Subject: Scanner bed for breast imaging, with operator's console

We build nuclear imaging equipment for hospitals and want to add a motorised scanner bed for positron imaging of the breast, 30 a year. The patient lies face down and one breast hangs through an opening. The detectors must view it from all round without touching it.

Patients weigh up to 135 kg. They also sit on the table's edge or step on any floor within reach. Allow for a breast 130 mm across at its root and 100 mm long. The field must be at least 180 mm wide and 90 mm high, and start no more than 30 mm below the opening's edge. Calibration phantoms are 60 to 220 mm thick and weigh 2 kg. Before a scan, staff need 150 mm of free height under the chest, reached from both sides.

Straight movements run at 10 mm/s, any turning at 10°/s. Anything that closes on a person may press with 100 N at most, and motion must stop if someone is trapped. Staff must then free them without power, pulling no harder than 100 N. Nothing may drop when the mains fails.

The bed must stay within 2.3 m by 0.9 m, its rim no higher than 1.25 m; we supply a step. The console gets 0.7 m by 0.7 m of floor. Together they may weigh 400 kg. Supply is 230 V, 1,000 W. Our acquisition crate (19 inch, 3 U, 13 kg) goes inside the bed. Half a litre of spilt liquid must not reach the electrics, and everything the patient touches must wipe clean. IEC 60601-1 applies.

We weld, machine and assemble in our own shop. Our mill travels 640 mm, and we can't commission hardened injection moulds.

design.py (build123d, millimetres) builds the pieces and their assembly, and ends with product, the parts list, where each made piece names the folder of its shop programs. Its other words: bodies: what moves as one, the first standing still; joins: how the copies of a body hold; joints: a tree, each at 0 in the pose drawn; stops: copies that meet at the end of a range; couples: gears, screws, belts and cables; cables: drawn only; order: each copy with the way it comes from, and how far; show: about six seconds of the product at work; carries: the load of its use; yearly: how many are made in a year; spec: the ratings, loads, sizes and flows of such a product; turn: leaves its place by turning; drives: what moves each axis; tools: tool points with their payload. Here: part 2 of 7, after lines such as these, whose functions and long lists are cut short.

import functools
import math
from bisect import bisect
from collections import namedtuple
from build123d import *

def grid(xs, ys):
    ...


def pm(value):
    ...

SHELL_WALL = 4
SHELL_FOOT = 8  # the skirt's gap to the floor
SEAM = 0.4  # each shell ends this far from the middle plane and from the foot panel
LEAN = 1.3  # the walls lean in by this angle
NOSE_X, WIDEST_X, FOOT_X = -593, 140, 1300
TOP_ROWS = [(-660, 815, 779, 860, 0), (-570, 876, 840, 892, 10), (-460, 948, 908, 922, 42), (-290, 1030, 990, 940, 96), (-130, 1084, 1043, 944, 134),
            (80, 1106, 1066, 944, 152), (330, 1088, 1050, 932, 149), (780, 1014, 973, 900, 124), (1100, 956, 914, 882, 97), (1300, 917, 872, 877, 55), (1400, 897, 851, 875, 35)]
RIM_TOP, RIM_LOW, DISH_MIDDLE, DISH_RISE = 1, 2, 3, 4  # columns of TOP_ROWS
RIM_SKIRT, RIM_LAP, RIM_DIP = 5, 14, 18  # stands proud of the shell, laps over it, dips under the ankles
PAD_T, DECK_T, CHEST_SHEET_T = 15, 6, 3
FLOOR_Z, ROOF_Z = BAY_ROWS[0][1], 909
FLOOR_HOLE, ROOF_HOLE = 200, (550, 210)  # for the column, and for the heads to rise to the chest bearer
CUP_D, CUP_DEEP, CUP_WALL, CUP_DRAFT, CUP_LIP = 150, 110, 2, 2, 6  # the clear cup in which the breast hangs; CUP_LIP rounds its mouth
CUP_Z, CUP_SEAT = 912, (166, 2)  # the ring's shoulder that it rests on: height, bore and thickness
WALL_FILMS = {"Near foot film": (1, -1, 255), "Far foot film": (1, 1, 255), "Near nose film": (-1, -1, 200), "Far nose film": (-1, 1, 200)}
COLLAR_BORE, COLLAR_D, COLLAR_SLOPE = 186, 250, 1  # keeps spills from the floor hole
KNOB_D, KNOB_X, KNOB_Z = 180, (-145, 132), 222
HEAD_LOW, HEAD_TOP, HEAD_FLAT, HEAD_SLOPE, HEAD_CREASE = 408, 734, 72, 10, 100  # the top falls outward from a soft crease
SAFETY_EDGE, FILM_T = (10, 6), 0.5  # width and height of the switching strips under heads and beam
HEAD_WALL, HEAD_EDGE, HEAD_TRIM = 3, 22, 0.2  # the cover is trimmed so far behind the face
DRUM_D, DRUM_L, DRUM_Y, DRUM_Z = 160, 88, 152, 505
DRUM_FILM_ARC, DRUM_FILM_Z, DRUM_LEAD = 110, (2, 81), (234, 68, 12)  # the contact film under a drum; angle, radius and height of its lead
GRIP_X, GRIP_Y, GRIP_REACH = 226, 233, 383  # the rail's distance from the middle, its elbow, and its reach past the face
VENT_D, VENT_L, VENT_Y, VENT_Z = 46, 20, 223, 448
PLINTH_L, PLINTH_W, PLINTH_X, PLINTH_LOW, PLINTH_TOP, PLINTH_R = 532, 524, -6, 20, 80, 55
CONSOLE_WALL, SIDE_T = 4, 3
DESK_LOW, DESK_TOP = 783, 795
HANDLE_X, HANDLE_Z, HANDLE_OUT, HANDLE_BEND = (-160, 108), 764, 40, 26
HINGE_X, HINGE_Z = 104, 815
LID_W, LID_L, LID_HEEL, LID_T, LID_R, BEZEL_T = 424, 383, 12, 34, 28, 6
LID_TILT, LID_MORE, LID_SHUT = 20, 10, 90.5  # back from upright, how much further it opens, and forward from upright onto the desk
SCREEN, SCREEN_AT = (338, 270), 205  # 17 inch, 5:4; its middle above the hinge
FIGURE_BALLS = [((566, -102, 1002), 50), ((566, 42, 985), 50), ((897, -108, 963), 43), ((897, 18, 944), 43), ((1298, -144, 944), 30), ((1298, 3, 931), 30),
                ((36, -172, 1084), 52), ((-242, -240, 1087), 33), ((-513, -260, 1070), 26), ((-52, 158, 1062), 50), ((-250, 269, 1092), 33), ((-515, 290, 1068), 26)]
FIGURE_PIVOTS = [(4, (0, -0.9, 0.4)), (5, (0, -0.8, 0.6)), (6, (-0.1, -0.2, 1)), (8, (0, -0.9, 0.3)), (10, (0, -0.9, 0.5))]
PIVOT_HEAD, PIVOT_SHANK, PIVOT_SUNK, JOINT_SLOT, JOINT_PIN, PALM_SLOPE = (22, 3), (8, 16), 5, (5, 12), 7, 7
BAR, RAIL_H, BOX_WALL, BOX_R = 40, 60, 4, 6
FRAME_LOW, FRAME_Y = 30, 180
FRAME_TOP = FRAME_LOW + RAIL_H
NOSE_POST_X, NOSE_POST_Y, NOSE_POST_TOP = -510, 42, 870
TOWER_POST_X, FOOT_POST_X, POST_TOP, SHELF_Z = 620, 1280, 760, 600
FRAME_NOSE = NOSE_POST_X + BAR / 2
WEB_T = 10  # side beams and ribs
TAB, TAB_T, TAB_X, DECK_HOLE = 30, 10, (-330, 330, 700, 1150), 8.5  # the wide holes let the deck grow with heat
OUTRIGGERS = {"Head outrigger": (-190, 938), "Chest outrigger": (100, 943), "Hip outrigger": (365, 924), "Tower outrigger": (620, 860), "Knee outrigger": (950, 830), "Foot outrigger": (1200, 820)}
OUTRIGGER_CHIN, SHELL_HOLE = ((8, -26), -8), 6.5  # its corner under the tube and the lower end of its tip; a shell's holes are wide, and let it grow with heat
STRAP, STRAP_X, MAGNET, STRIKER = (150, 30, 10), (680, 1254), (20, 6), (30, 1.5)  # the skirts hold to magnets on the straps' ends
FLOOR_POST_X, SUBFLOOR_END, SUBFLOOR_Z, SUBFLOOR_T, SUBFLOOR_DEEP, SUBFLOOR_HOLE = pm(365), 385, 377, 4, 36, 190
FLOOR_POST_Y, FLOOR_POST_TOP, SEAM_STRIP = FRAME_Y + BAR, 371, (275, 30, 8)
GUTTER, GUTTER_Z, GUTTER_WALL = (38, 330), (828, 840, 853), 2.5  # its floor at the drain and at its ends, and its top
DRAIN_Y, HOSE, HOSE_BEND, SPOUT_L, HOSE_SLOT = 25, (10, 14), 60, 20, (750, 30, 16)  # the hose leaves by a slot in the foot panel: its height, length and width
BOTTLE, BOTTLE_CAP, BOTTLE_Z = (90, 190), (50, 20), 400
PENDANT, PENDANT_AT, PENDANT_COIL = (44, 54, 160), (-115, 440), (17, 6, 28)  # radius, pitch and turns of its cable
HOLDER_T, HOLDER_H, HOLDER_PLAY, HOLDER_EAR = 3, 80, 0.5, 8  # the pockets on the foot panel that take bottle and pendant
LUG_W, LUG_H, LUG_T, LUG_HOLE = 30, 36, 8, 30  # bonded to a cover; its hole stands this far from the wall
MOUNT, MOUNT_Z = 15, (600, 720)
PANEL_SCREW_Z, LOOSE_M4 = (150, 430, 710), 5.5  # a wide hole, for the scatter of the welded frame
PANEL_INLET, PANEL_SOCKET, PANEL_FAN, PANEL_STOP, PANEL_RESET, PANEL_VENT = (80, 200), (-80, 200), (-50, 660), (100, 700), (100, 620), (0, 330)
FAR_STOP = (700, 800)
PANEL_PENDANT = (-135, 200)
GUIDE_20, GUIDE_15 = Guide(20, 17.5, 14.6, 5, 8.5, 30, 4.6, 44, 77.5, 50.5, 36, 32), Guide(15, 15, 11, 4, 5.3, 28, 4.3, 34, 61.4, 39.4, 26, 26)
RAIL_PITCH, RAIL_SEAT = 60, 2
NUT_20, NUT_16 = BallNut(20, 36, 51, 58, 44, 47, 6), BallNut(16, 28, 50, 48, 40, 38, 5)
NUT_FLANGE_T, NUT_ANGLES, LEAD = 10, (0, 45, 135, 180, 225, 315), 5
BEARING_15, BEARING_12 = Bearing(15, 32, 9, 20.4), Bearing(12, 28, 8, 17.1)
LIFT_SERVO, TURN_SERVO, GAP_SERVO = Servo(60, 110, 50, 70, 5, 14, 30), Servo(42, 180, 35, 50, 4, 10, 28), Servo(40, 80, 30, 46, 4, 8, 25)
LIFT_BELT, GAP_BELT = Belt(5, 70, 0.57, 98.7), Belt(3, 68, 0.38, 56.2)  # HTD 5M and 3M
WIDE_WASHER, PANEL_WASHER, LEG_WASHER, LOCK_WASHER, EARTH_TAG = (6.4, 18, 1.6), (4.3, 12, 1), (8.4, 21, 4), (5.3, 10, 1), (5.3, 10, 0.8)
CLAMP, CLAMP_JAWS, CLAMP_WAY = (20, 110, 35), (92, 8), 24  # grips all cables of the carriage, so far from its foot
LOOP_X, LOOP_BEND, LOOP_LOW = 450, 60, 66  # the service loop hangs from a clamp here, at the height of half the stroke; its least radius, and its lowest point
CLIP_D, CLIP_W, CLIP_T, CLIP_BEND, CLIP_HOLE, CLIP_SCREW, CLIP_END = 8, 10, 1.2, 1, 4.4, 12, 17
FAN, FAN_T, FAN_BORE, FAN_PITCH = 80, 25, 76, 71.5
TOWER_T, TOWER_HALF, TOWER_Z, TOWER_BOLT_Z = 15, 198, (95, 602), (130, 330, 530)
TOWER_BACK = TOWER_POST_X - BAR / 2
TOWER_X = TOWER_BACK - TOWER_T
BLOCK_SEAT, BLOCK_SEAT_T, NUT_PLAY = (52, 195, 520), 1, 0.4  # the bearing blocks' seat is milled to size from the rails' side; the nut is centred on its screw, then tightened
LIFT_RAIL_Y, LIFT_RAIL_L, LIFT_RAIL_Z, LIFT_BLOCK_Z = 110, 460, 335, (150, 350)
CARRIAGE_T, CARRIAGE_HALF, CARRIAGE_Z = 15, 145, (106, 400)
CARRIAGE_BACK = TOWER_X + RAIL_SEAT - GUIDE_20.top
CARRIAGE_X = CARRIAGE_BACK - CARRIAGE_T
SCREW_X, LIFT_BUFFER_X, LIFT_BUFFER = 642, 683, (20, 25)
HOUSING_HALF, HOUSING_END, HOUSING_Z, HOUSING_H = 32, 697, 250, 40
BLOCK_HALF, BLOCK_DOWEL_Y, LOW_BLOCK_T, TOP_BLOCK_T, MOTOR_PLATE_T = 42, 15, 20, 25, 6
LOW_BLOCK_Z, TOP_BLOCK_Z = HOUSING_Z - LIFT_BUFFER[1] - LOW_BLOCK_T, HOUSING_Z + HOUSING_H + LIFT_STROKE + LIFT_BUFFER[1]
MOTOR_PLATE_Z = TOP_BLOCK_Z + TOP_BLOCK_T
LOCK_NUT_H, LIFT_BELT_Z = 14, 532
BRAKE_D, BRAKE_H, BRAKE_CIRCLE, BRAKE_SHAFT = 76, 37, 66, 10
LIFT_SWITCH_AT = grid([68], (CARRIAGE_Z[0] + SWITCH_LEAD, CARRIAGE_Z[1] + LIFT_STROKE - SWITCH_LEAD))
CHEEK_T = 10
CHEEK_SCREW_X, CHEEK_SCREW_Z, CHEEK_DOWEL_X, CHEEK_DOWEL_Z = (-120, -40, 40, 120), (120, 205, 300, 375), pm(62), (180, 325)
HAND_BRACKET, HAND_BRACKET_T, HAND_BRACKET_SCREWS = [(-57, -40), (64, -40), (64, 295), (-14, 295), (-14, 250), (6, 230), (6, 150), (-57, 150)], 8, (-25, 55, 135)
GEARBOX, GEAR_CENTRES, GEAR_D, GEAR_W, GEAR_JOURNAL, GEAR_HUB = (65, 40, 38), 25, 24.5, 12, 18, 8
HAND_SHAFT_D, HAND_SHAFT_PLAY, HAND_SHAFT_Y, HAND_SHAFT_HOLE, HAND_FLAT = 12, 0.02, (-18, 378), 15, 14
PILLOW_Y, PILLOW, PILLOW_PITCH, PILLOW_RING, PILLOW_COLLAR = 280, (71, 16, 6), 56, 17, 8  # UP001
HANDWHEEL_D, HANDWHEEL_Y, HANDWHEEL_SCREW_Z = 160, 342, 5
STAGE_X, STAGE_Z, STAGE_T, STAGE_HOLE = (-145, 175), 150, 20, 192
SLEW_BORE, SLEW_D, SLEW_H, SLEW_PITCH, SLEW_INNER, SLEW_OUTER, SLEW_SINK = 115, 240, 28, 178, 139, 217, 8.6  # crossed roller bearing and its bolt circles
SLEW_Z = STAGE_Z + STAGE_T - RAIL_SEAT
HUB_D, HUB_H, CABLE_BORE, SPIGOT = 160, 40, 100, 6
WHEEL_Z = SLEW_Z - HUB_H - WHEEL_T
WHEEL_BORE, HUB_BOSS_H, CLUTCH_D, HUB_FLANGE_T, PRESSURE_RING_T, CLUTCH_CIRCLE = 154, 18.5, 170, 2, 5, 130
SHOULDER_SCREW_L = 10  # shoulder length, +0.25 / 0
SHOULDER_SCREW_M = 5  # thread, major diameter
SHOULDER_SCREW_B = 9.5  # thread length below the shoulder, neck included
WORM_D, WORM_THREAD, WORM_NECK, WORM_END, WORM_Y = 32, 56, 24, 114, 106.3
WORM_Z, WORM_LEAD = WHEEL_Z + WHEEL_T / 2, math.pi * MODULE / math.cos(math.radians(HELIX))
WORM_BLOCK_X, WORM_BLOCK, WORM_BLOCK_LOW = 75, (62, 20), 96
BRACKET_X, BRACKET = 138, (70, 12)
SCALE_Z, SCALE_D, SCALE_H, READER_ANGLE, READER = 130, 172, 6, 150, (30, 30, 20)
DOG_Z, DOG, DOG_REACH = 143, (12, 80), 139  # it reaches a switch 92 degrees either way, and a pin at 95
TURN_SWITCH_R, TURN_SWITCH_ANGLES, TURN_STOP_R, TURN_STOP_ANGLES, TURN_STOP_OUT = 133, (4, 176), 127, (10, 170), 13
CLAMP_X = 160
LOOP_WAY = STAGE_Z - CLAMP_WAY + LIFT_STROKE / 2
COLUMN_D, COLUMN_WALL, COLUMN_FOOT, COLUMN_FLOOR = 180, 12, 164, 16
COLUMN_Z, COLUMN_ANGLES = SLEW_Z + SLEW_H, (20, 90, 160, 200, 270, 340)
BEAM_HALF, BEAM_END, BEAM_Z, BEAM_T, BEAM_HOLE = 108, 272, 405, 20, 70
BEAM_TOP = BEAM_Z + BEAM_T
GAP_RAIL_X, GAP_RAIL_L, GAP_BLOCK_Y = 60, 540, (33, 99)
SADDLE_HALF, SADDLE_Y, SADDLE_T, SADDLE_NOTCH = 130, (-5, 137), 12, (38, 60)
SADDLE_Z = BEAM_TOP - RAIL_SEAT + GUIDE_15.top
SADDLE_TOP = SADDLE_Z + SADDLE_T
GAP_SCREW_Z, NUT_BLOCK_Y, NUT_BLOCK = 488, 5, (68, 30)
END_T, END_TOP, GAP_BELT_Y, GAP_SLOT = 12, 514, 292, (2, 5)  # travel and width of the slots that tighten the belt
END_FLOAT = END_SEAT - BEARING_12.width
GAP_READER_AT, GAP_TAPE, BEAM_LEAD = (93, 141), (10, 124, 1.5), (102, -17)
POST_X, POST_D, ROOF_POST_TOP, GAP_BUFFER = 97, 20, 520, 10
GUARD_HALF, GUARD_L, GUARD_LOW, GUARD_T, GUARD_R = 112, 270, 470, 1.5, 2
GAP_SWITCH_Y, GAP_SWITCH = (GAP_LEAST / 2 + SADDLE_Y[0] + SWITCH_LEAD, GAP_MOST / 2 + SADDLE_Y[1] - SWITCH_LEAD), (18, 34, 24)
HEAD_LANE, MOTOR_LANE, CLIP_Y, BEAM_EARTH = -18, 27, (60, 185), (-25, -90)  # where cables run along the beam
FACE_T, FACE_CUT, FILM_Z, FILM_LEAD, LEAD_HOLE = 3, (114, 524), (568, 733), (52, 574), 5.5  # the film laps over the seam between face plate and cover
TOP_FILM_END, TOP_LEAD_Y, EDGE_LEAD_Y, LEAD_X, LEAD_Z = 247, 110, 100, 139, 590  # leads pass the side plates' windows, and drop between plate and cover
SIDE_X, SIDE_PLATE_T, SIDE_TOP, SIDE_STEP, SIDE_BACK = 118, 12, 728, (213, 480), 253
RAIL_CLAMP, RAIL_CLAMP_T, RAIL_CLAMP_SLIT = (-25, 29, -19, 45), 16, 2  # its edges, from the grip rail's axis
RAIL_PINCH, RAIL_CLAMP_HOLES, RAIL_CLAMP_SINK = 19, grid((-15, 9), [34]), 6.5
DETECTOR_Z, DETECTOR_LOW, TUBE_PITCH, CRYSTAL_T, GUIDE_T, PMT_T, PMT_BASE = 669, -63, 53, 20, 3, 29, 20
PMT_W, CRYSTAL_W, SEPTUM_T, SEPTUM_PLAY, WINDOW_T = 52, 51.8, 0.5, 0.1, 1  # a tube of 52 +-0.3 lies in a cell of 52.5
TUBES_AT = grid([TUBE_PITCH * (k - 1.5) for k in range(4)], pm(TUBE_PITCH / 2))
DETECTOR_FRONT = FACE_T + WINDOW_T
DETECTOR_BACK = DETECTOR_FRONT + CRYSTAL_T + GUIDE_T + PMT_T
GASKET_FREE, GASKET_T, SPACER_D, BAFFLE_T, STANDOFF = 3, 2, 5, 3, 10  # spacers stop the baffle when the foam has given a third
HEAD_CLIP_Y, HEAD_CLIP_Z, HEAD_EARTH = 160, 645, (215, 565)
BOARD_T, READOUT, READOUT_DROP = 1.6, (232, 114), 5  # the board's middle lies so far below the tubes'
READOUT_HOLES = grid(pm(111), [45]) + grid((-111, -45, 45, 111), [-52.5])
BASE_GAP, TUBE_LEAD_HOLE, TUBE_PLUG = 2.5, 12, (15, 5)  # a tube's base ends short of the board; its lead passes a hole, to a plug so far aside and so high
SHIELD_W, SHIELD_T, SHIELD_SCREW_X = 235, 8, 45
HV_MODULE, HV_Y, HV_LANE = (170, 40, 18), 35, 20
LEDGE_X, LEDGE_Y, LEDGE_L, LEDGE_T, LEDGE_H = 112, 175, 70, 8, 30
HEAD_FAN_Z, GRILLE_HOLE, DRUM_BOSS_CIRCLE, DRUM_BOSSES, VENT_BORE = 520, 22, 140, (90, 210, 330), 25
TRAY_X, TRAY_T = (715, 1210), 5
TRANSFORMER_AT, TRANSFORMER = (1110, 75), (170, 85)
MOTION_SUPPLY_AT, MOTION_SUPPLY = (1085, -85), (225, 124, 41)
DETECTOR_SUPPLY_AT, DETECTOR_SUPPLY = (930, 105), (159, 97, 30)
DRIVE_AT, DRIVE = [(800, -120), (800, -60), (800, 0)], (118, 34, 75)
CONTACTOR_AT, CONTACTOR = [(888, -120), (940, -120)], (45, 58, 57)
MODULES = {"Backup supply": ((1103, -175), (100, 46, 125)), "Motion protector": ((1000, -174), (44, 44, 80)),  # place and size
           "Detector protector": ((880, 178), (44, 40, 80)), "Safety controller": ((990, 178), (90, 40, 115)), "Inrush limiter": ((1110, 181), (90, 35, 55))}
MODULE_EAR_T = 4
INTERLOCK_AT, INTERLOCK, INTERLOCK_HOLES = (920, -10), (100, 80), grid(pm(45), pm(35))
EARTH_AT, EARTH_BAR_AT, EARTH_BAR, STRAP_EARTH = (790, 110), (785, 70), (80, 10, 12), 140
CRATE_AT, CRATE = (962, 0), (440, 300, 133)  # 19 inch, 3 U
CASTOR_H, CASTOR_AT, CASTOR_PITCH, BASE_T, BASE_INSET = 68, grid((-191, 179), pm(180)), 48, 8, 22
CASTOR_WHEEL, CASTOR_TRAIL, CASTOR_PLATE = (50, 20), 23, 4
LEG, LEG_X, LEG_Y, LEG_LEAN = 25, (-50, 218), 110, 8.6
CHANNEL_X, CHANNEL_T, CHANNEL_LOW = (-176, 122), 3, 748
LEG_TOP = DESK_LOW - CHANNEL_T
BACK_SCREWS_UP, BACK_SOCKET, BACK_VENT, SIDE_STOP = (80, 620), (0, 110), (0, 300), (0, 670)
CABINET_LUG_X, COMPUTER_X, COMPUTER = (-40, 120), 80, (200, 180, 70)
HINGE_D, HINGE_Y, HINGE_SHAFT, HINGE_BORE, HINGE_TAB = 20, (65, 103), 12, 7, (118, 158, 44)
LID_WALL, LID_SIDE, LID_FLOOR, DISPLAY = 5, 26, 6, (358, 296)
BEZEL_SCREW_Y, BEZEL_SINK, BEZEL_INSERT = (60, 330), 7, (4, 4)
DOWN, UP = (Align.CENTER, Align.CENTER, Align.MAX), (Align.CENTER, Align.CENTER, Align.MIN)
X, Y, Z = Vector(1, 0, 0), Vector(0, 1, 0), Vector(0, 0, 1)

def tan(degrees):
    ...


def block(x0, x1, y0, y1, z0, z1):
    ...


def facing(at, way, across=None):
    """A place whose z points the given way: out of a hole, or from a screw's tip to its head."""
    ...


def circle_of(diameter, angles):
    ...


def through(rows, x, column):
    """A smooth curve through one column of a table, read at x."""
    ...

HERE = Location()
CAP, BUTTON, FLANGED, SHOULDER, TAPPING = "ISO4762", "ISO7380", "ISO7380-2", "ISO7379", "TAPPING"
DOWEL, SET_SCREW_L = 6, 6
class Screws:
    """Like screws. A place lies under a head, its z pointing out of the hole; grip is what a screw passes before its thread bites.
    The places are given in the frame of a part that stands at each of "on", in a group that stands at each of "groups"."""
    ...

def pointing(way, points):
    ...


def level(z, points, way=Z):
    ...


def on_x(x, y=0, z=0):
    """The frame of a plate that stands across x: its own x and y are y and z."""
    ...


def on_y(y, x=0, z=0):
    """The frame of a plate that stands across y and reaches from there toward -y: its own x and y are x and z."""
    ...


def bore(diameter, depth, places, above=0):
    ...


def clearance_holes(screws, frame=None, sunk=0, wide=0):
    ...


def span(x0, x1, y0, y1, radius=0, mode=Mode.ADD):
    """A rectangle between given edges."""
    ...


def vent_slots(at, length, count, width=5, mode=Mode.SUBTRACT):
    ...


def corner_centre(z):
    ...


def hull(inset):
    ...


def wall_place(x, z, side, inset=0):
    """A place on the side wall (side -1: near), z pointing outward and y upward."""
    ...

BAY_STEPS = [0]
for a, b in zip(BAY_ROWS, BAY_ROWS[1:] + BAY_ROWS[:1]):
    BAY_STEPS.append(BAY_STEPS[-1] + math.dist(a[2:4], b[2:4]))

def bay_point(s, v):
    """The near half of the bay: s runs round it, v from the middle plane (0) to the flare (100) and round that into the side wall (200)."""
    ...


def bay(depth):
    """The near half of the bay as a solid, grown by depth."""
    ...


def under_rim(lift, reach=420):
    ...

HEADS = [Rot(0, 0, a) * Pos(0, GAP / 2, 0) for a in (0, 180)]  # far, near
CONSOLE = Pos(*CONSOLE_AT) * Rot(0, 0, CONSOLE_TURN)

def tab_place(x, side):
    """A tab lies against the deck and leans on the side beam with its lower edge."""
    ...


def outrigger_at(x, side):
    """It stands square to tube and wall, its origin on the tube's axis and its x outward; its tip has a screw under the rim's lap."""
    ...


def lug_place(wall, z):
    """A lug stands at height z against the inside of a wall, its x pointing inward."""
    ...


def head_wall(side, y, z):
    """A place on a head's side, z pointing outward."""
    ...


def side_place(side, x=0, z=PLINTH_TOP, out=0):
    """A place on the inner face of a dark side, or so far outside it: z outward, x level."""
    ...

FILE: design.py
# Frame and covers
BASE_RAILS = [on_x(FRAME_NOSE, y, FRAME_LOW + RAIL_H / 2) for y in pm(FRAME_Y)]
CROSS_BARS = [on_y(FRAME_Y - BAR / 2, x, FRAME_LOW + RAIL_H / 2) for x in (TOWER_POST_X, FOOT_POST_X)]
SHELF_BARS = [on_x(TOWER_POST_X + BAR / 2, y, SHELF_Z - BAR / 2) for y in pm(FRAME_Y)]
TOWER_POSTS, FOOT_POSTS = [[Pos(x, y, FRAME_TOP) for y in pm(FRAME_Y)] for x in (TOWER_POST_X, FOOT_POST_X)]
SLEEVES = [on_x(TOWER_BACK, y, z) for y, z in grid(pm(FRAME_Y), TOWER_BOLT_Z)]
NOSE_POSTS = [Pos(NOSE_POST_X, y, FRAME_TOP) for y in pm(NOSE_POST_Y)]
TABS = [tab_place(x, side) for side in (-1, 1) for x in TAB_X]
ARMS = {name: [outrigger_at(x, side) for side in (-1, 1)] for name, (x, _) in OUTRIGGERS.items()}
FLOOR_POSTS = [Pos(x, 0, FRAME_LOW) * Rot(0, 0, a) * Pos(0, FLOOR_POST_Y, 0) for x in FLOOR_POST_X for a in (180, 0)]
SUBFLOOR = Pos(0, 0, SUBFLOOR_Z)
STRAPS = [lug_place(wall_place(x, FRAME_TOP + STRAP[2] / 2, side, SHELL_WALL), FRAME_TOP) for side in (-1, 1) for x in STRAP_X]
STRIKER_PLACE = facing((0, 0, STRAP[2] / 2), (-1, 0, tan(LEAN))) * Pos(0, 0, -STRIKER[1] - 0.05)
MAGNET_PLACE, STRAP_TIP = STRIKER_PLACE * Pos(0, 0, -MAGNET[1]), STRIKER[1] + MAGNET[1] + 1  # a magnet is set to its shell by its stud
MOUNTS = pointing(X, [(FRAME_NOSE, y, z) for y, z in grid(pm(NOSE_POST_Y), MOUNT_Z)])
FOOT_PANEL = on_x(FOOT_X)
ON_PANEL = FOOT_PANEL * Pos(0, 0, SHELL_WALL)
COLLARS = [Rot(0, 0, a) * Pos(0, 0, FLOOR_Z) * Rot(COLLAR_SLOPE, 0, 0) for a in (0, 180)]
ENCODERS = [wall_place(x, KNOB_Z, -1, SHELL_WALL) * Pos(0, 0, -0.02) for x in KNOB_X]
KNOB_LIFT = SHELL_WALL + 2  # from the encoder's seat to the knob's back edge
KNOB_SHAFT, KNOB_BORE_END, KNOB_SCREW_Z, ENCODER_BUSH, STOP_HOLE = 10, 26, 18, 16, 22.3
INSERT, INSERT_PLACE = (5, 6), facing((0, -12, KNOB_SCREW_Z), -Y)
KNOBS = [encoder * Pos(0, 0, KNOB_LIFT) for encoder in ENCODERS]
PANEL_FAN_PLACE = FOOT_PANEL * Pos(*PANEL_FAN) * Rot(0, 180, 0)
INLET_PLACE, INLET_CUT, INLET_T = ON_PANEL * Pos(*PANEL_INLET), (27.5, 47.5), 3
WALL_LEADS = {name: Vector(at.X, -side * at.Y, at.Z) for name, (end, side, _) in WALL_FILMS.items() for at in [bay_point(BAY_STEPS[8 if end > 0 else 23], 45)]}
CUP = facing((0, 0, CUP_Z + CUP_WALL), -Z, X)
BOTTLE_PLACE, PENDANT_PLACE = [Pos(FOOT_X + SHELL_WALL + HOLDER_T + HOLDER_PLAY + deep / 2, *at) for deep, at in ((BOTTLE[0], (DRAIN_Y, BOTTLE_Z)), (PENDANT[0], PENDANT_AT))]
PIVOTS = [facing(Vector(FIGURE_BALLS[k][0]) + Vector(way).normalized() * (FIGURE_BALLS[k][1] - PIVOT_SUNK), way) for k, way in FIGURE_PIVOTS]

# Lift
TOWER, CARRIAGE, CHEEKS = on_x(TOWER_X), on_x(CARRIAGE_X), [on_y(-CARRIAGE_HALF), on_y(CARRIAGE_HALF + CHEEK_T)]
LIFT_RAILS = [facing((TOWER_X + RAIL_SEAT, y, LIFT_RAIL_Z), -X, Z) for y in pm(LIFT_RAIL_Y)]
LIFT_BLOCKS = [rail * Pos(z - LIFT_RAIL_Z, 0, 0) for rail in LIFT_RAILS for z in LIFT_BLOCK_Z]
HOUSING, LOW_BLOCK, TOP_BLOCK, MOTOR_PLATE = [Pos(SCREW_X, 0, z) for z in (HOUSING_Z, LOW_BLOCK_Z, TOP_BLOCK_Z, MOTOR_PLATE_Z)]
LIFT_MOTOR, BRAKE = MOTOR_PLATE * Pos(LIFT_BELT.centres, 0, 0), LOW_BLOCK * Pos(0, 0, -BRAKE_H)
LIFT_BUFFERS = [facing((LIFT_BUFFER_X, 0, LOW_BLOCK_Z + LOW_BLOCK_T), Z), facing((LIFT_BUFFER_X, 0, TOP_BLOCK_Z), -Z)]
FLOATING_BEARING = LOW_BLOCK * Pos(0, 0, LOW_BLOCK_T - BEARING_15.width)
LIFT_PULLEY, LIFT_PINION = Pos(SCREW_X, 0, LIFT_BELT_Z), facing((SCREW_X + LIFT_BELT.centres, 0, LIFT_BELT_Z), -Z, X)
LIFT_SWITCH_L, TURN_SWITCH_L, SWITCH_D, SWITCH_NUT = 50, 35, 12, (18, 6)
HAND_BRACKET_PLACE = Pos(SCREW_X, 0, TOWER_Z[1])
GEARBOX_PLACE = HAND_BRACKET_PLACE * Pos(0, 0, HAND_BRACKET_T)
HAND_GEARS = [GEARBOX_PLACE * Pos(0, 0, GEARBOX[2] / 2), GEARBOX_PLACE * facing((GEAR_CENTRES, 0, GEARBOX[2] / 2), Y, X)]  # on the lift screw, and on the handwheel's shaft
GEAR_END = GEARBOX[1] / 2 + 0.5 + GEAR_HUB
HAND_SHAFT, PILLOW_PLACE = HAND_GEARS[1], GEARBOX_PLACE * Pos(GEAR_CENTRES, PILLOW_Y, 0)
HANDWHEEL_PLACE = HAND_SHAFT * Pos(0, 0, HANDWHEEL_Y)

# Turn
STAGE, SLEW, HUB, WHEEL, COLUMN = [Pos(0, 0, z) for z in (STAGE_Z, SLEW_Z, SLEW_Z - HUB_H, WHEEL_Z, COLUMN_Z)]
WORM = facing((0, WORM_Y, WORM_Z), X, -Y)
WORM_BLOCKS = [Pos(0, WORM_Y, WORM_Z) * Rot(0, 0, a) * on_x(WORM_BLOCK_X) for a in (0, 180)]
BRACKET_PLACE, TURN_MOTOR = on_x(BRACKET_X, WORM_Y, WORM_Z), facing((BRACKET_X + BRACKET[1], WORM_Y, WORM_Z), -X, -Y)
READER_PLACE = Rot(0, 0, READER_ANGLE) * Pos(SCALE_D / 2 + 1, 0, STAGE_Z)
DOG_PLACE = facing((0, -DOG_REACH, DOG_Z), Y)
CLAMPS = [Pos(TOWER_POST_X, 0, FRAME_TOP), facing((CLAMP_X, 0, STAGE_Z), -Z, X), Pos(LOOP_X, 0, LOOP_WAY - CLAMP_WAY)]  # the service loop hangs between the last two
LOOP_RIB, PRESSURE_RING = on_x(LOOP_X - WEB_T / 2), WHEEL * Pos(0, 0, -PRESSURE_RING_T)
THRUST_BEARINGS = [MOTOR_PLATE * Pos(0, 0, -k * BEARING_15.width) for k in (2, 1)] + WORM_BLOCKS
# A switch's z points to what it senses, from its face
SWITCHES = pointing(-X, [(CARRIAGE_BACK + 2, y, z) for y, z in LIFT_SWITCH_AT]) + level(STAGE_Z, circle_of(2 * TURN_SWITCH_R, TURN_SWITCH_ANGLES), -Z)
SWITCH_NUTS = [switch * Pos(0, 0, -depth - SWITCH_NUT[1]) for switch, depth in zip(SWITCHES, 2 * [TOWER_BACK - CARRIAGE_BACK - 2] + 2 * [STAGE_T])]

# Gap
BEAM, SADDLE = Pos(0, 0, BEAM_Z), Pos(0, 0, SADDLE_Z)
GAP_RAILS = [Pos(x, 0, BEAM_TOP - RAIL_SEAT) * Rot(0, 0, 90) for x in pm(GAP_RAIL_X)]
GAP_BLOCKS = [rail * Pos(y, 0, 0) for rail in GAP_RAILS for y in GAP_BLOCK_Y]
GAP_SCREW, NUT_BLOCK_PLACE = facing((0, 0, GAP_SCREW_Z), Y, X), facing((0, NUT_BLOCK_Y, GAP_SCREW_Z), Y, X)
ENDS = [Rot(0, 0, a) for a in (0, 180)]
END_PLATE, GAP_MOTOR = GAP_SCREW * Pos(0, 0, BEAM_END), GAP_SCREW * Pos(GAP_BELT.centres, 0, BEAM_END)
GAP_PULLEY, GAP_PINION = GAP_SCREW * Pos(0, 0, GAP_BELT_Y), facing((GAP_BELT.centres, GAP_BELT_Y, GAP_SCREW_Z), -Y, X)
GAP_BUFFERS = [facing((POST_X, y, SADDLE_Z + SADDLE_T / 2), way) for y, way in zip(SADDLE_Y, (-Y, Y))]
POSTS, GUARD = [Pos(x, 0, BEAM_TOP) for x in pm(POST_X)], Pos(0, 0, ROOF_POST_TOP)
GAP_SWITCHES = [Pos(-POST_X, y, BEAM_TOP) * Rot(0, 0, a) for y, a in zip(GAP_SWITCH_Y, (0, 180))]
BEAM_CLIPS = [end * Pos(x, y, BEAM_TOP) * Rot(0, 0, 180) for end, x in ((ENDS[0], HEAD_LANE), (ENDS[1], HEAD_LANE), (HERE, MOTOR_LANE)) for y in CLIP_Y]
GAP_READER, GAP_TAPE_PLACE = Pos(*GAP_READER_AT, BEAM_TOP), HEADS[0] * Pos(GAP_READER_AT[0], sum(SADDLE_Y) / 2, SADDLE_Z)
BEAM_EDGES = [Pos(x, 0, BEAM_Z) for x in pm(BEAM_HALF - SAFETY_EDGE[0] / 2)]
GAP_BEARINGS = [END_PLATE * Pos(0, 0, END_FLOAT), ENDS[1] * END_PLATE]

# A head
SIDE_PLATES = [on_x(-SIDE_X - SIDE_PLATE_T), on_x(SIDE_X)]
SIDE_MIDDLES = pm(SIDE_X + SIDE_PLATE_T / 2)
DETECTOR = facing((0, DETECTOR_FRONT, DETECTOR_Z), Y, -X)  # the stack is laid up along its z
STACK, STACK_T = (4 * TUBE_PITCH - SEPTUM_T, 2 * TUBE_PITCH - SEPTUM_T), DETECTOR_BACK - DETECTOR_FRONT
DETECTOR_TOP, SEPTUM_X = STACK[1] / 2, (-TUBE_PITCH, 0, TUBE_PITCH)
LONG_SEPTUM, CROSS_SEPTA = DETECTOR * on_y(SEPTUM_T / 2), [DETECTOR * facing((x + SEPTUM_T / 2, 0, STACK_T), -X, Y) for x in SEPTUM_X]
SHIELD_SCREWS_AT = grid(pm(SHIELD_SCREW_X), [DETECTOR_TOP + SHIELD_T / 2])
STANDOFFS_AT, BASES_AT = [(x, y - READOUT_DROP) for x, y in READOUT_HOLES], [(x, y + READOUT_DROP) for x, y in TUBES_AT]
TUBE_PLUGS = [(x + math.copysign(TUBE_PLUG[0], x), y) for x, y in BASES_AT]
READOUT_PLACE = DETECTOR * Pos(0, -READOUT_DROP, STACK_T + GASKET_T + BAFFLE_T + STANDOFF)
SHIELD, HV_PLACE = Pos(0, DETECTOR_FRONT, DETECTOR_Z + DETECTOR_TOP), Pos(0, HV_Y, DETECTOR_Z + DETECTOR_LOW - HV_MODULE[2])
TOP_LEAD = (0, TOP_LEAD_Y, HEAD_TOP - (TOP_LEAD_Y - HEAD_FLAT) * tan(HEAD_SLOPE))
DRUM, HEAD_FAN, VENT = head_wall(1, DRUM_Y, DRUM_Z), head_wall(1, DRUM_Y, HEAD_FAN_Z), head_wall(-1, VENT_Y, VENT_Z)
DRUM_LEAD_WAY = DRUM * Rot(0, 0, DRUM_LEAD[0])  # the lead comes in along its x, and passes the cover along its z
LEDGES = [Pos(0, LEDGE_Y, SADDLE_TOP) * Rot(0, 0, a) for a in (0, 180)]
GRIP, RAIL_CLAMP_PLACE = Pos(-SADDLE_HALF, GRIP_Y, DRUM_Z) * Rot(0, 0, 180), on_x(-SADDLE_HALF - RAIL_CLAMP_T, GRIP_Y, DRUM_Z)
GRIP_OUT = GRIP_X - SADDLE_HALF
CLIPS = [head * facing((-SIDE_X, HEAD_CLIP_Y, HEAD_CLIP_Z), X, -Z) for head in HEADS] + BEAM_CLIPS

# Electrics
LOW_TRAY, HIGH_TRAY = Pos(0, 0, FRAME_TOP), Pos(0, 0, SHELF_Z)
TRAY_TOP = FRAME_TOP + TRAY_T
TRANSFORMER_PLACE, MOTION_PLACE, DETECTOR_SUPPLY_PLACE, *CONTACTORS = [Pos(*at, TRAY_TOP) for at in (TRANSFORMER_AT, MOTION_SUPPLY_AT, DETECTOR_SUPPLY_AT, *CONTACTOR_AT)]
MODULE_PLACES = {name: Pos(*at, TRAY_TOP) for name, (at, _) in MODULES.items()}
DRIVES, INTERLOCK_PLACE, CRATE_PLACE = [Pos(*at, TRAY_TOP) for at in DRIVE_AT], Pos(*INTERLOCK_AT, TRAY_TOP + STANDOFF), Pos(*CRATE_AT, SHELF_Z + TRAY_T)
EAR, EAR_T = 12, 3  # the mounting ears of drives, contactors, converters and computer
EARTH_BAR_PLACE = Pos(*EARTH_BAR_AT, TRAY_TOP)
# Earth studs of both heads, beam, tray and frame; the wire leaves along y
EARTHS = [*[head * facing((-SIDE_X, *HEAD_EARTH), X, -Z) for head in HEADS], Pos(*BEAM_EARTH, BEAM_TOP), Pos(*EARTH_AT, TRAY_TOP), STRAPS[3] * Pos(STRAP_EARTH, 0, STRAP[2]) * Rot(0, 0, 180)]

# Console
BASE, CASTORS = Pos(0, 0, CASTOR_H), [Pos(*at, CASTOR_H) for at in CASTOR_AT]
CASTOR_AXLE = Pos(-CASTOR_TRAIL, 0, CASTOR_WHEEL[0] / 2 - CASTOR_H) * Rot(90, 0, 0)
LEGS = [Pos(x, y, PLINTH_TOP) * Rot(0, -LEG_LEAN, 0) for x, y in grid(LEG_X, pm(LEG_Y))]
LEG_L = (LEG_TOP - PLINTH_TOP) / math.cos(math.radians(LEG_LEAN))
BACK_PANEL = Pos(LEG_X[1], 0, PLINTH_TOP) * Rot(0, -LEG_LEAN, 0) * on_x(LEG / 2)
ON_BACK = BACK_PANEL * Pos(0, 0, SIDE_T)
CABINET_LUGS = [lug_place(side_place(side, x, out=-0.1), PLINTH_TOP) for side in (-1, 1) for x in CABINET_LUG_X]
HANDLE_L = HANDLE_X[1] - HANDLE_X[0]
HANDLES = [side_place(side, sum(HANDLE_X) / 2, HANDLE_Z, SIDE_T) for side in (-1, 1)]
PACKERS = [handle * Pos(-side * HANDLE_L / 2, 0, -SIDE_T - CONSOLE_WALL) for side, handle in zip((-1, 1), HANDLES)]
COMPUTER_PLACE, DESK = Pos(COMPUTER_X, 0, PLINTH_TOP), Pos(0, 0, DESK_LOW)
HINGE = Pos(HINGE_X, 0, HINGE_Z)
LID = HINGE * Rot(0, LID_TILT, 0) * on_x(0)  # x across, y up the lid, z toward its back

CONSOLE_STOP = side_place(1, *SIDE_STOP, SIDE_T)
STOPS = [wall_place(*FAR_STOP, 1), ON_PANEL * Pos(*PANEL_STOP), CONSOLE * CONSOLE_STOP]
SOCKETS = [ON_PANEL * Pos(*PANEL_SOCKET), CONSOLE * ON_BACK * Pos(*BACK_SOCKET)]
RESET, PENDANT_SOCKET = ON_PANEL * Pos(*PANEL_RESET), ON_PANEL * Pos(*PANEL_PENDANT)


def rail_screws(guide, length, rails):
    count = int(length // RAIL_PITCH + (length % RAIL_PITCH > 30))
    grip = guide.height - guide.sink
    return Screws(CAP, guide.screw, 20, grip, level(grip, [(RAIL_PITCH * (k - (count - 1) / 2), 0) for k in range(count)]), rails)


def block_screws(guide, length, plate, blocks, groups=(HERE,)):
    return Screws(CAP, guide.screw, length, plate, level(guide.top + plate, grid(pm(guide.hole_x / 2), pm(guide.hole_y / 2))), blocks, groups)


def nut_screws(nut, place, groups=(HERE,)):
    return Screws(CAP, nut.bolt, 20, NUT_FLANGE_T, level(-NUT_FLANGE_T, circle_of(nut.circle, NUT_ANGLES), -Z), [place], groups)


def servo_screws(servo, length, grip, place):
    return Screws(CAP, servo.bolt, length, grip, level(grip, circle_of(servo.circle, range(45, 360, 90))), [place])


def fan_screws(wall, place, groups=(HERE,)):
    return Screws(TAPPING, 5.5, 16, wall, level(-wall, grid(pm(FAN_PITCH / 2), pm(FAN_PITCH / 2)), -Z), [place], groups)


def from_below(size, length, grip, points, place, groups=(HERE,)):
    return Screws(CAP, size, length, grip, level(-grip, points, -Z), [place], groups)


def through_cheeks(points):
    return [facing((x, side * (CARRIAGE_HALF + CHEEK_T), z), Y * side) for side in (-1, 1) for x, z in points]


def through_tower(points):
    return pointing(-X, [(TOWER_X, y, z) for y, z in points])


STAGE_MIDDLE, CARRIAGE_MIDDLE = STAGE_Z + STAGE_T / 2, CARRIAGE_X + CARRIAGE_T / 2
LOW_MIDDLE, TOP_MIDDLE = LOW_BLOCK_Z + LOW_BLOCK_T / 2, TOP_BLOCK_Z + TOP_BLOCK_T / 2
WORM_BLOCK_SINK, BEAM_SINK, END_SINK, NUT_BLOCK_SINK = 11, 6.5, 4.5, 5.5
WORM_BLOCK_GRIP = STAGE_Z - WORM_BLOCK_LOW - WORM_BLOCK_SINK
DECK_GRIP, LUG_GRIP, EARTH_GRIP = DECK_T + 0.15 + WIDE_WASHER[2], LUG_T + WIDE_WASHER[2], LOCK_WASHER[2] + EARTH_TAG[2]
SHELL_GRIP, BLOCK_BACK = SHELL_WALL + 0.1, TOWER_BACK - BLOCK_SEAT_T
NUT_BLOCK_H, PANEL_GRIP, CLIP_GRIP, BEZEL_GRIP = 2 * (GAP_SCREW_Z - SADDLE_TOP), SHELL_WALL + PANEL_WASHER[2], 2 * CLIP_T + 0.2, LID_T - BEZEL_T - BEZEL_SINK
# Set screws, and the screws of drives, guides, handles and hinges, go in with medium thread locker
SCREWS = {
    "Deck screw": Screws(BUTTON, 6, 16, DECK_GRIP, [Pos(0, 0, TAB_T + DECK_GRIP)], TABS),
    "Shell screw": Screws(FLANGED, 4, 12, SHELL_GRIP, [arm.place * facing((arm.tip + SHELL_GRIP, arm.screw, 0), X) for pair in ARMS.values() for arm in pair]),
    "Subfloor screw": Screws(CAP, 6, 12, SUBFLOOR_T, [facing((0, BAR / 2 + SUBFLOOR_T, FLOOR_POST_TOP - FRAME_LOW - 15), Y)], FLOOR_POSTS),
    "Nose screw": Screws(BUTTON, 4, 8, SHELL_WALL + 0.1, [Pos(0, 0, MOUNT + SHELL_WALL + 0.1)], MOUNTS),
    "Panel screw": Screws(BUTTON, 4, 10, PANEL_GRIP, level(PANEL_GRIP, grid(pm(FRAME_Y), PANEL_SCREW_Z)), [FOOT_PANEL]),
    "Panel fan screw": fan_screws(SHELL_WALL, PANEL_FAN_PLACE),
    "Inlet screw": Screws(CAP, 3, 12, INLET_T + SHELL_WALL, level(INLET_T, [(x, 0) for x in pm(20)]), [INLET_PLACE]),
    "Holder screw": Screws(BUTTON, 4, 12, HOLDER_T + SHELL_WALL, [facing((FOOT_X + SHELL_WALL + HOLDER_T, place.position.Y + y, place.position.Z + HOLDER_H / 2), X)
                                                                  for place, wide in ((BOTTLE_PLACE, BOTTLE[0]), (PENDANT_PLACE, PENDANT[1])) for y in pm(wide / 2 + HOLDER_T + HOLDER_EAR)]),
    "Tower bolt": Screws(CAP, 8, 70, TOWER_T + BAR, through_tower(grid(pm(FRAME_Y), TOWER_BOLT_Z))),
    "Lift rail screw": rail_screws(GUIDE_20, LIFT_RAIL_L, LIFT_RAILS),
    "Lift block screw": block_screws(GUIDE_20, 20, CARRIAGE_T, LIFT_BLOCKS),
    "Bearing block screw": Screws(CAP, 8, 30, TOWER_T - BLOCK_SEAT_T, through_tower(grid(pm(30), [LOW_MIDDLE]) + grid((-30, 0, 30), [TOP_MIDDLE]))),
    "Housing screw": Screws(CAP, 8, 30, CARRIAGE_T - RAIL_SEAT, pointing(-X, [(CARRIAGE_X, y, HOUSING_Z + z) for y, z in grid(pm(18), (10, 30))])),
    "Lift nut screw": nut_screws(NUT_20, HOUSING),
    "Brake screw": from_below(4, 45, BRAKE_H, circle_of(BRAKE_CIRCLE, (60, 180, 300)), LOW_BLOCK),
    "Motor plate screw": Screws(CAP, 5, 16, MOTOR_PLATE_T, level(MOTOR_PLATE_T, grid((-14, 22), pm(30))), [MOTOR_PLATE]),
    "Lift motor screw": servo_screws(LIFT_SERVO, 12, MOTOR_PLATE_T, LIFT_MOTOR),
    "Hand bracket screw": Screws(CAP, 6, 20, HAND_BRACKET_T, level(HAND_BRACKET_T, grid([TOWER_X + TOWER_T / 2 - SCREW_X], HAND_BRACKET_SCREWS)), [HAND_BRACKET_PLACE]),
    "Gearbox screw": from_below(4, 16, HAND_BRACKET_T, grid((-14, GEAR_CENTRES + 14), pm(14)), GEARBOX_PLACE),
    "Pillow screw": Screws(CAP, 6, 16, PILLOW[2], level(PILLOW[2], grid(pm(PILLOW_PITCH / 2), [0])), [PILLOW_PLACE]),
    "Carriage screw": Screws(CAP, 8, 25, CHEEK_T, through_cheeks(grid([CARRIAGE_MIDDLE], CHEEK_SCREW_Z))),
    "Stage screw": Screws(CAP, 8, 25, CHEEK_T, through_cheeks(grid(CHEEK_SCREW_X, [STAGE_MIDDLE]))),
    "Slew screw": Screws(CAP, 8, 35, SLEW_H - SLEW_SINK, level(SLEW_H - SLEW_SINK, circle_of(SLEW_OUTER, range(15, 360, 30))), [SLEW]),
    "Hub screw": from_below(8, 70, HUB_BOSS_H + HUB_H, circle_of(SLEW_INNER, range(0, 360, 60)), SLEW),
    "Wheel screw": Screws(SHOULDER, SHOULDER_SCREW_M, SHOULDER_SCREW_L + SHOULDER_SCREW_B, SHOULDER_SCREW_L, level(-HUB_BOSS_H - SHOULDER_SCREW_L, circle_of(CLUTCH_CIRCLE, range(30, 360, 60)), -Z), [HUB]),
    "Column screw": Screws(CAP, 8, 30, COLUMN_FLOOR, level(COLUMN_FLOOR, circle_of(SLEW_INNER, range(30, 360, 60))), [COLUMN]),
    "Worm block screw": from_below(6, 55, WORM_BLOCK_GRIP, grid(pm(WORM_BLOCK_X + WORM_BLOCK[1] / 2), (WORM_Y - 23, WORM_Y + 23)), STAGE),
    "Bracket screw": Screws(CAP, 6, 30, STAGE_T, level(STAGE_T, grid([BRACKET_X + BRACKET[1] / 2], (WORM_Y - 27, WORM_Y + 27))), [STAGE]),
    "Turn motor screw": servo_screws(TURN_SERVO, 20, BRACKET[1], TURN_MOTOR),
    "Reader screw": from_below(3, 25, READER[2], grid([23], pm(9)), READER_PLACE),
    "Clamp screw": Screws(CAP, 4, 40, CLAMP[2], level(CLAMP[2], grid([0], pm(CLAMP[1] / 2 - 5))), CLAMPS),
    "Clip screw": Screws(BUTTON, 4, 8, CLIP_GRIP, [Pos(CLIP_SCREW, 0, CLIP_GRIP)], CLIPS),
    "Beam screw": Screws(CAP, 6, 25, BEAM_T - BEAM_SINK - RAIL_SEAT, level(BEAM_TOP - BEAM_SINK, circle_of(COLUMN_D - COLUMN_WALL, COLUMN_ANGLES))),
    "Gap rail screw": rail_screws(GUIDE_15, GAP_RAIL_L, GAP_RAILS),
    "Saddle screw": block_screws(GUIDE_15, 16, SADDLE_T, GAP_BLOCKS, HEADS),
    "Gap nut screw": nut_screws(NUT_16, NUT_BLOCK_PLACE, HEADS),
    "Nut block screw": Screws(CAP, 5, 55, NUT_BLOCK_H - NUT_BLOCK_SINK, level(SADDLE_TOP + NUT_BLOCK_H - NUT_BLOCK_SINK, grid(pm(27), (NUT_BLOCK_Y + 7, NUT_BLOCK_Y + 23))), groups=HEADS),
    "End plate screw": Screws(CAP, 6, 25, END_T, pointing(Y, [(x, BEAM_END + END_T, BEAM_Z + BEAM_T / 2) for x in (-80, -30, 30, 80)]), ENDS),
    "Gap motor screw": servo_screws(GAP_SERVO, 12, END_T - END_SINK, GAP_MOTOR),
    "Post screw": Screws(CAP, 6, 25, BEAM_T - BEAM_SINK, [facing((0, 0, BEAM_SINK - BEAM_T), -Z)], POSTS),
    "Guard screw": Screws(BUTTON, 6, 12, GUARD_T, [Pos(0, 0, ROOF_POST_TOP - BEAM_TOP + GUARD_T)], POSTS),
    "Gap switch screw": Screws(CAP, 3, 16, 8, level(8, grid([0], (12, 23))), GAP_SWITCHES + [GAP_READER]),
    "Head screw": from_below(6, 25, SADDLE_T, grid(SIDE_MIDDLES, (20, 120)), Pos(0, 0, SADDLE_TOP), HEADS),
    "Detector screw": Screws(CAP, 4, 18, SIDE_PLATE_T, [facing((side * SADDLE_HALF, y, DETECTOR_Z + z), X * side) for side in (-1, 1) for y, z in grid((15, 43), pm(28))], groups=HEADS),
    "Baffle screw": Screws(CAP, 3, 10, GASKET_T + BAFFLE_T, level(STACK_T + GASKET_T + BAFFLE_T, SHIELD_SCREWS_AT), [DETECTOR], HEADS),
    "Readout screw": Screws(CAP, 3, 6, BOARD_T, level(BOARD_T, READOUT_HOLES), [READOUT_PLACE], HEADS),
    "HV screw": Screws(CAP, 3, 8, EAR_T, level(HV_MODULE[2] - EAR_T, grid(pm(HV_MODULE[0] / 2 + EAR / 2), [0]), -Z), [HV_PLACE], HEADS),
    "Cover screw": from_below(5, 20, LEDGE_T, grid(SIDE_MIDDLES, (LEDGE_Y - 20, LEDGE_Y + 20)), Pos(0, 0, SADDLE_TOP), HEADS),
    "Grip screw": Screws(CAP, 8, 35, RAIL_CLAMP_SLIT / 2 - RAIL_CLAMP[2], [facing((RAIL_PINCH, RAIL_CLAMP[2], RAIL_CLAMP_T / 2), -Y)], [RAIL_CLAMP_PLACE], HEADS),
    "Rail clamp screw": Screws(CAP, 6, 20, RAIL_CLAMP_T - RAIL_CLAMP_SINK, level(RAIL_CLAMP_SINK, RAIL_CLAMP_HOLES, -Z), [RAIL_CLAMP_PLACE], HEADS),
    "Head fan screw": fan_screws(HEAD_WALL, HEAD_FAN, HEADS),
    "Drum screw": Screws(TAPPING, 4.2, 13, HEAD_WALL, level(-HEAD_WALL, circle_of(DRUM_BOSS_CIRCLE, DRUM_BOSSES), -Z), [DRUM], HEADS),
    "Tray screw": Screws(BUTTON, 4, 10, TRAY_T, level(TRAY_T, grid((TRAY_X[0] + 30, TRAY_X[1] - 30), pm(FRAME_Y))), [LOW_TRAY, HIGH_TRAY]),
    "Transformer screw": from_below(8, 16, TRAY_T, [(0, 0)], TRANSFORMER_PLACE),
    "Motion supply screw": from_below(4, 10, TRAY_T, grid(pm(75), pm(25)), MOTION_PLACE),
    "Detector supply screw": from_below(3, 8, TRAY_T, grid(pm(39), [0]), DETECTOR_SUPPLY_PLACE),
    "Drive screw": Screws(CAP, 4, 8, EAR_T, level(EAR_T, grid(pm(DRIVE[0] / 2 - 6), [0])), DRIVES),
    "Contactor screw": Screws(CAP, 4, 8, EAR_T, level(EAR_T, grid([0], pm(CONTACTOR[1] / 2 + 6))), CONTACTORS),
    "Module screw": Screws(CAP, 4, 8, MODULE_EAR_T, level(TRAY_TOP + MODULE_EAR_T, [(x + out, y) for (x, y), size in MODULES.values() for out in pm(size[0] / 2 + EAR / 2)])),
    "Interlock screw": Screws(CAP, 3, 6, BOARD_T, level(BOARD_T, INTERLOCK_HOLES), [INTERLOCK_PLACE]),
    "Earth screw": Screws(CAP, 5, 8, EARTH_GRIP, [Pos(0, 0, EARTH_GRIP)], EARTHS),
    "Earth bar screw": Screws(CAP, 4, 16, EARTH_BAR[2], level(EARTH_BAR[2], grid(pm(EARTH_BAR[0] / 2 - 5), [0])), [EARTH_BAR_PLACE]),
    "Crate screw": from_below(5, 12, TRAY_T, grid(pm(190), pm(120)), CRATE_PLACE),
    "Castor screw": Screws(CAP, 6, 10, CASTOR_PLATE, level(-CASTOR_PLATE, grid(pm(CASTOR_PITCH / 2), pm(CASTOR_PITCH / 2)), -Z), CASTORS, [CONSOLE]),
    "Leg screw": from_below(6, 25, PLINTH_TOP - CASTOR_H, grid(LEG_X, pm(LEG_Y)), Pos(0, 0, PLINTH_TOP), [CONSOLE]),
    "Computer screw": Screws(CAP, 4, 12, EAR_T + CONSOLE_WALL, level(EAR_T, grid(pm(COMPUTER[0] / 2 + 8), pm(65))), [COMPUTER_PLACE], [CONSOLE]),
    "Channel screw": Screws(BUTTON, 6, 16, CHANNEL_T, [Pos((leg * Pos(0, 0, LEG_L)).position + Z * CHANNEL_T) for leg in LEGS], groups=[CONSOLE]),
    "Desk screw": Screws(CAP, 4, 8, CHANNEL_T, level(LEG_TOP, grid((-140, 40), pm(165)), -Z), groups=[CONSOLE]),
    "Hinge screw": from_below(4, 30, HINGE_Z - HINGE_D / 2 - LEG_TOP, grid([0], (-90, -72, 72, 90)), HINGE * Pos(0, 0, -HINGE_D / 2), [CONSOLE]),
    "Cabinet lug screw": Screws(CAP, 6, 20, LUG_GRIP + CONSOLE_WALL, [Pos(LUG_HOLE, 0, LUG_GRIP)], CABINET_LUGS, [CONSOLE]),
    "Handle screw": from_below(6, 20, SIDE_T + CONSOLE_WALL + CHANNEL_T, grid(pm(HANDLE_L / 2), [0]), HERE, [CONSOLE * handle for handle in HANDLES]),
    "Back screw": Screws(BUTTON, 5, 12, SIDE_T, level(SIDE_T, grid(pm(LEG_Y), BACK_SCREWS_UP)), [BACK_PANEL], [CONSOLE]),
    "Lid screw": Screws(BUTTON, 4, 12, LID_FLOOR, level(LID_T / 2, [(side * x, y) for side in (-1, 1) for x, y in ((128, 16), (148, 36))]), [LID], [CONSOLE]),
    "Display screw": Screws(BUTTON, 4, 12, LID_FLOOR, level(LID_T / 2, grid(pm(50), (SCREEN_AT - 50, SCREEN_AT + 50))), [LID], [CONSOLE]),  # VESA 100
    "Bezel screw": Screws(CAP, 3, 25, BEZEL_GRIP, level(LID_T / 2 - BEZEL_SINK, grid(pm((LID_W - LID_SIDE) / 2), BEZEL_SCREW_Y)), [LID], [CONSOLE]),
}
DOWELS = {
    "Block dowel": Screws("ISO2338", DOWEL, 24, TOWER_T, through_tower(grid(pm(BLOCK_DOWEL_Y), (LOW_MIDDLE, TOP_MIDDLE)))),
    "Carriage dowel": Screws("ISO2338", DOWEL, 20, CHEEK_T, through_cheeks(grid([CARRIAGE_MIDDLE], CHEEK_DOWEL_Z))),
    "Stage dowel": Screws("ISO2338", DOWEL, 20, CHEEK_T, through_cheeks(grid(CHEEK_DOWEL_X, [STAGE_MIDDLE]))),
    "Head dowel": Screws("ISO8735", DOWEL, 24, SADDLE_T, level(SADDLE_Z, grid(SIDE_MIDDLES, [70]), -Z), groups=HEADS),
    "Turn stop": Screws("ISO2338", 8, 32, TURN_STOP_OUT, level(STAGE_Z - TURN_STOP_OUT, circle_of(2 * TURN_STOP_R, TURN_STOP_ANGLES), -Z)),
}
TOWER_SLOTS = [Location((BLOCK_DOWEL_Y, z)) for z in (LOW_MIDDLE, TOP_MIDDLE)]
CHEEK_SLOTS = [Location((CARRIAGE_MIDDLE, CHEEK_DOWEL_Z[1]), 90), Location((CHEEK_DOWEL_X[1], STAGE_MIDDLE))]
HANDLE_HOLES = Screws(CAP, 6, 20, SCREWS["Handle screw"].grip, SCREWS["Handle screw"].local, HANDLES)


# ---------------------------------------------------------------- Body covers
@functools.cache
def shell_blank():
    """The near shell as formed and routed, before its drilled holes."""
    with BuildPart() as shell:
        add(hull(0))
        add(block(-700, FOOT_X - SEAM, -400, -SEAM, SHELL_FOOT, 1100), mode=Mode.INTERSECT)
        add(bay(0), mode=Mode.SUBTRACT)
        add(hull(SHELL_WALL) - bay(SHELL_WALL), mode=Mode.SUBTRACT)
        add(under_rim(RIM_LAP), mode=Mode.INTERSECT)
        bore(FLOOR_HOLE, 20, [Pos(0, 0, FLOOR_Z)], above=20)
        with BuildSketch(Plane.XY.offset(ROOF_Z - 30)):
            SlotOverall(*ROOF_HOLE)
        extrude(amount=80, mode=Mode.SUBTRACT)
        bore(LEAD_HOLE, 2 * SHELL_WALL, [facing(at, X) for at in WALL_LEADS.values() if at.Y < 0], above=2 * SHELL_WALL)  # behind the contact films
    return shell.part


def make_near_shell():
    with BuildPart() as shell:
        add(shell_blank())
        clearance_holes(SCREWS["Nose screw"], HERE)
        clearance_holes(SCREWS["Shell screw"], HERE, wide=SHELL_HOLE)
        bore(ENCODER_BUSH + 0.5, 2, ENCODERS, above=SHELL_WALL + 2)
    return shell.part


def make_far_shell():
    with BuildPart() as shell:
        add(shell_blank())
        mirror(about=Plane.XZ, mode=Mode.REPLACE)
        clearance_holes(SCREWS["Nose screw"], HERE)
        clearance_holes(SCREWS["Shell screw"], HERE, wide=SHELL_HOLE)
        bore(STOP_HOLE, SHELL_WALL + 2, STOPS[:1], above=2)
        bore(HAND_SHAFT_HOLE, HANDWHEEL_Y - PILLOW_Y, [HANDWHEEL_PLACE])
    return shell.part

def make_foot_panel():
    """Closes the foot end, and comes off for service"""
    top = through(TOP_ROWS, FOOT_X + SHELL_WALL, RIM_LOW) + RIM_LAP - 0.5
    low, high = [16 - corner_centre(z).Y for z in (SHELL_FOOT, top)]
    with BuildPart() as panel:
        with BuildSketch():
            Polygon((-low, SHELL_FOOT), (low, SHELL_FOOT), (high, top), (-high, top), align=None)
            with Locations(PANEL_INLET):
                RectangleRounded(*INLET_CUT, 2, mode=Mode.SUBTRACT)
            with Locations(PANEL_SOCKET, PANEL_PENDANT, PANEL_STOP, PANEL_RESET):
                Circle(STOP_HOLE / 2, mode=Mode.SUBTRACT)
            with Locations((DRAIN_Y, HOSE_SLOT[0])):
                SlotOverall(*HOSE_SLOT[1:], rotation=90, mode=Mode.SUBTRACT)
            vent_slots(PANEL_FAN, 58, 7)
            vent_slots(PANEL_VENT, 200, 8)
        extrude(amount=SHELL_WALL)
        clearance_holes(SCREWS["Panel screw"], FOOT_PANEL, wide=LOOSE_M4)
        for name in ("Panel fan screw", "Inlet screw", "Holder screw"):
            clearance_holes(SCREWS[name], FOOT_PANEL)
    return panel.part


def make_floor_collar():
    with BuildPart() as collar:
        with BuildSketch():
            Circle(COLLAR_D / 2)
            Circle(COLLAR_BORE / 2, mode=Mode.SUBTRACT)
            span(-COLLAR_D, COLLAR_D, -SEAM, COLLAR_D, mode=Mode.SUBTRACT)
        extrude(amount=SHELL_WALL)
    return collar.part


def make_lug():
    with BuildPart() as lug:
        with BuildSketch(Plane.XZ):
            Polygon((0, 0), (LUG_HOLE + 12, 0), (LUG_HOLE + 12, LUG_T), (LUG_T, LUG_H), (LUG_H * tan(LEAN), LUG_H), align=None)
        extrude(amount=LUG_W / 2, both=True)
        add(block(LUG_T, 2 * LUG_HOLE, 5 - LUG_W / 2, LUG_W / 2 - 5, LUG_T, LUG_H), mode=Mode.SUBTRACT)
        clearance_holes(SCREWS["Cabinet lug screw"])
    return lug.part


GUTTER_X = FOOT_X - GUTTER[0] / 2


def make_gutter():
    """Bonded to the foot panel under the low end of the dish, it takes what is spilt there to the drain hose"""
    (wide, long), (low, ends, top) = GUTTER, GUTTER_Z
    with BuildPart() as gutter:
        for wall, mode in ((0, Mode.ADD), (GUTTER_WALL, Mode.SUBTRACT)):
            with BuildSketch(Plane.YZ.offset(GUTTER_X)):
                half = long / 2 - wall
                Polygon((-half, top), (-half, ends + wall), *[(DRAIN_Y + y, low + wall) for y in pm(HOSE[1])], (half, ends + wall), (half, top), align=None)
            extrude(amount=wide / 2 - wall, both=True, mode=mode)
        with Locations((GUTTER_X, DRAIN_Y, low)):
            Cylinder(HOSE[0] / 2 + 0.2, SPOUT_L, align=DOWN)
        bore(HOSE[0] - 3, SPOUT_L, [Pos(GUTTER_X, DRAIN_Y, low)], above=2 * GUTTER_WALL)
    return gutter.part
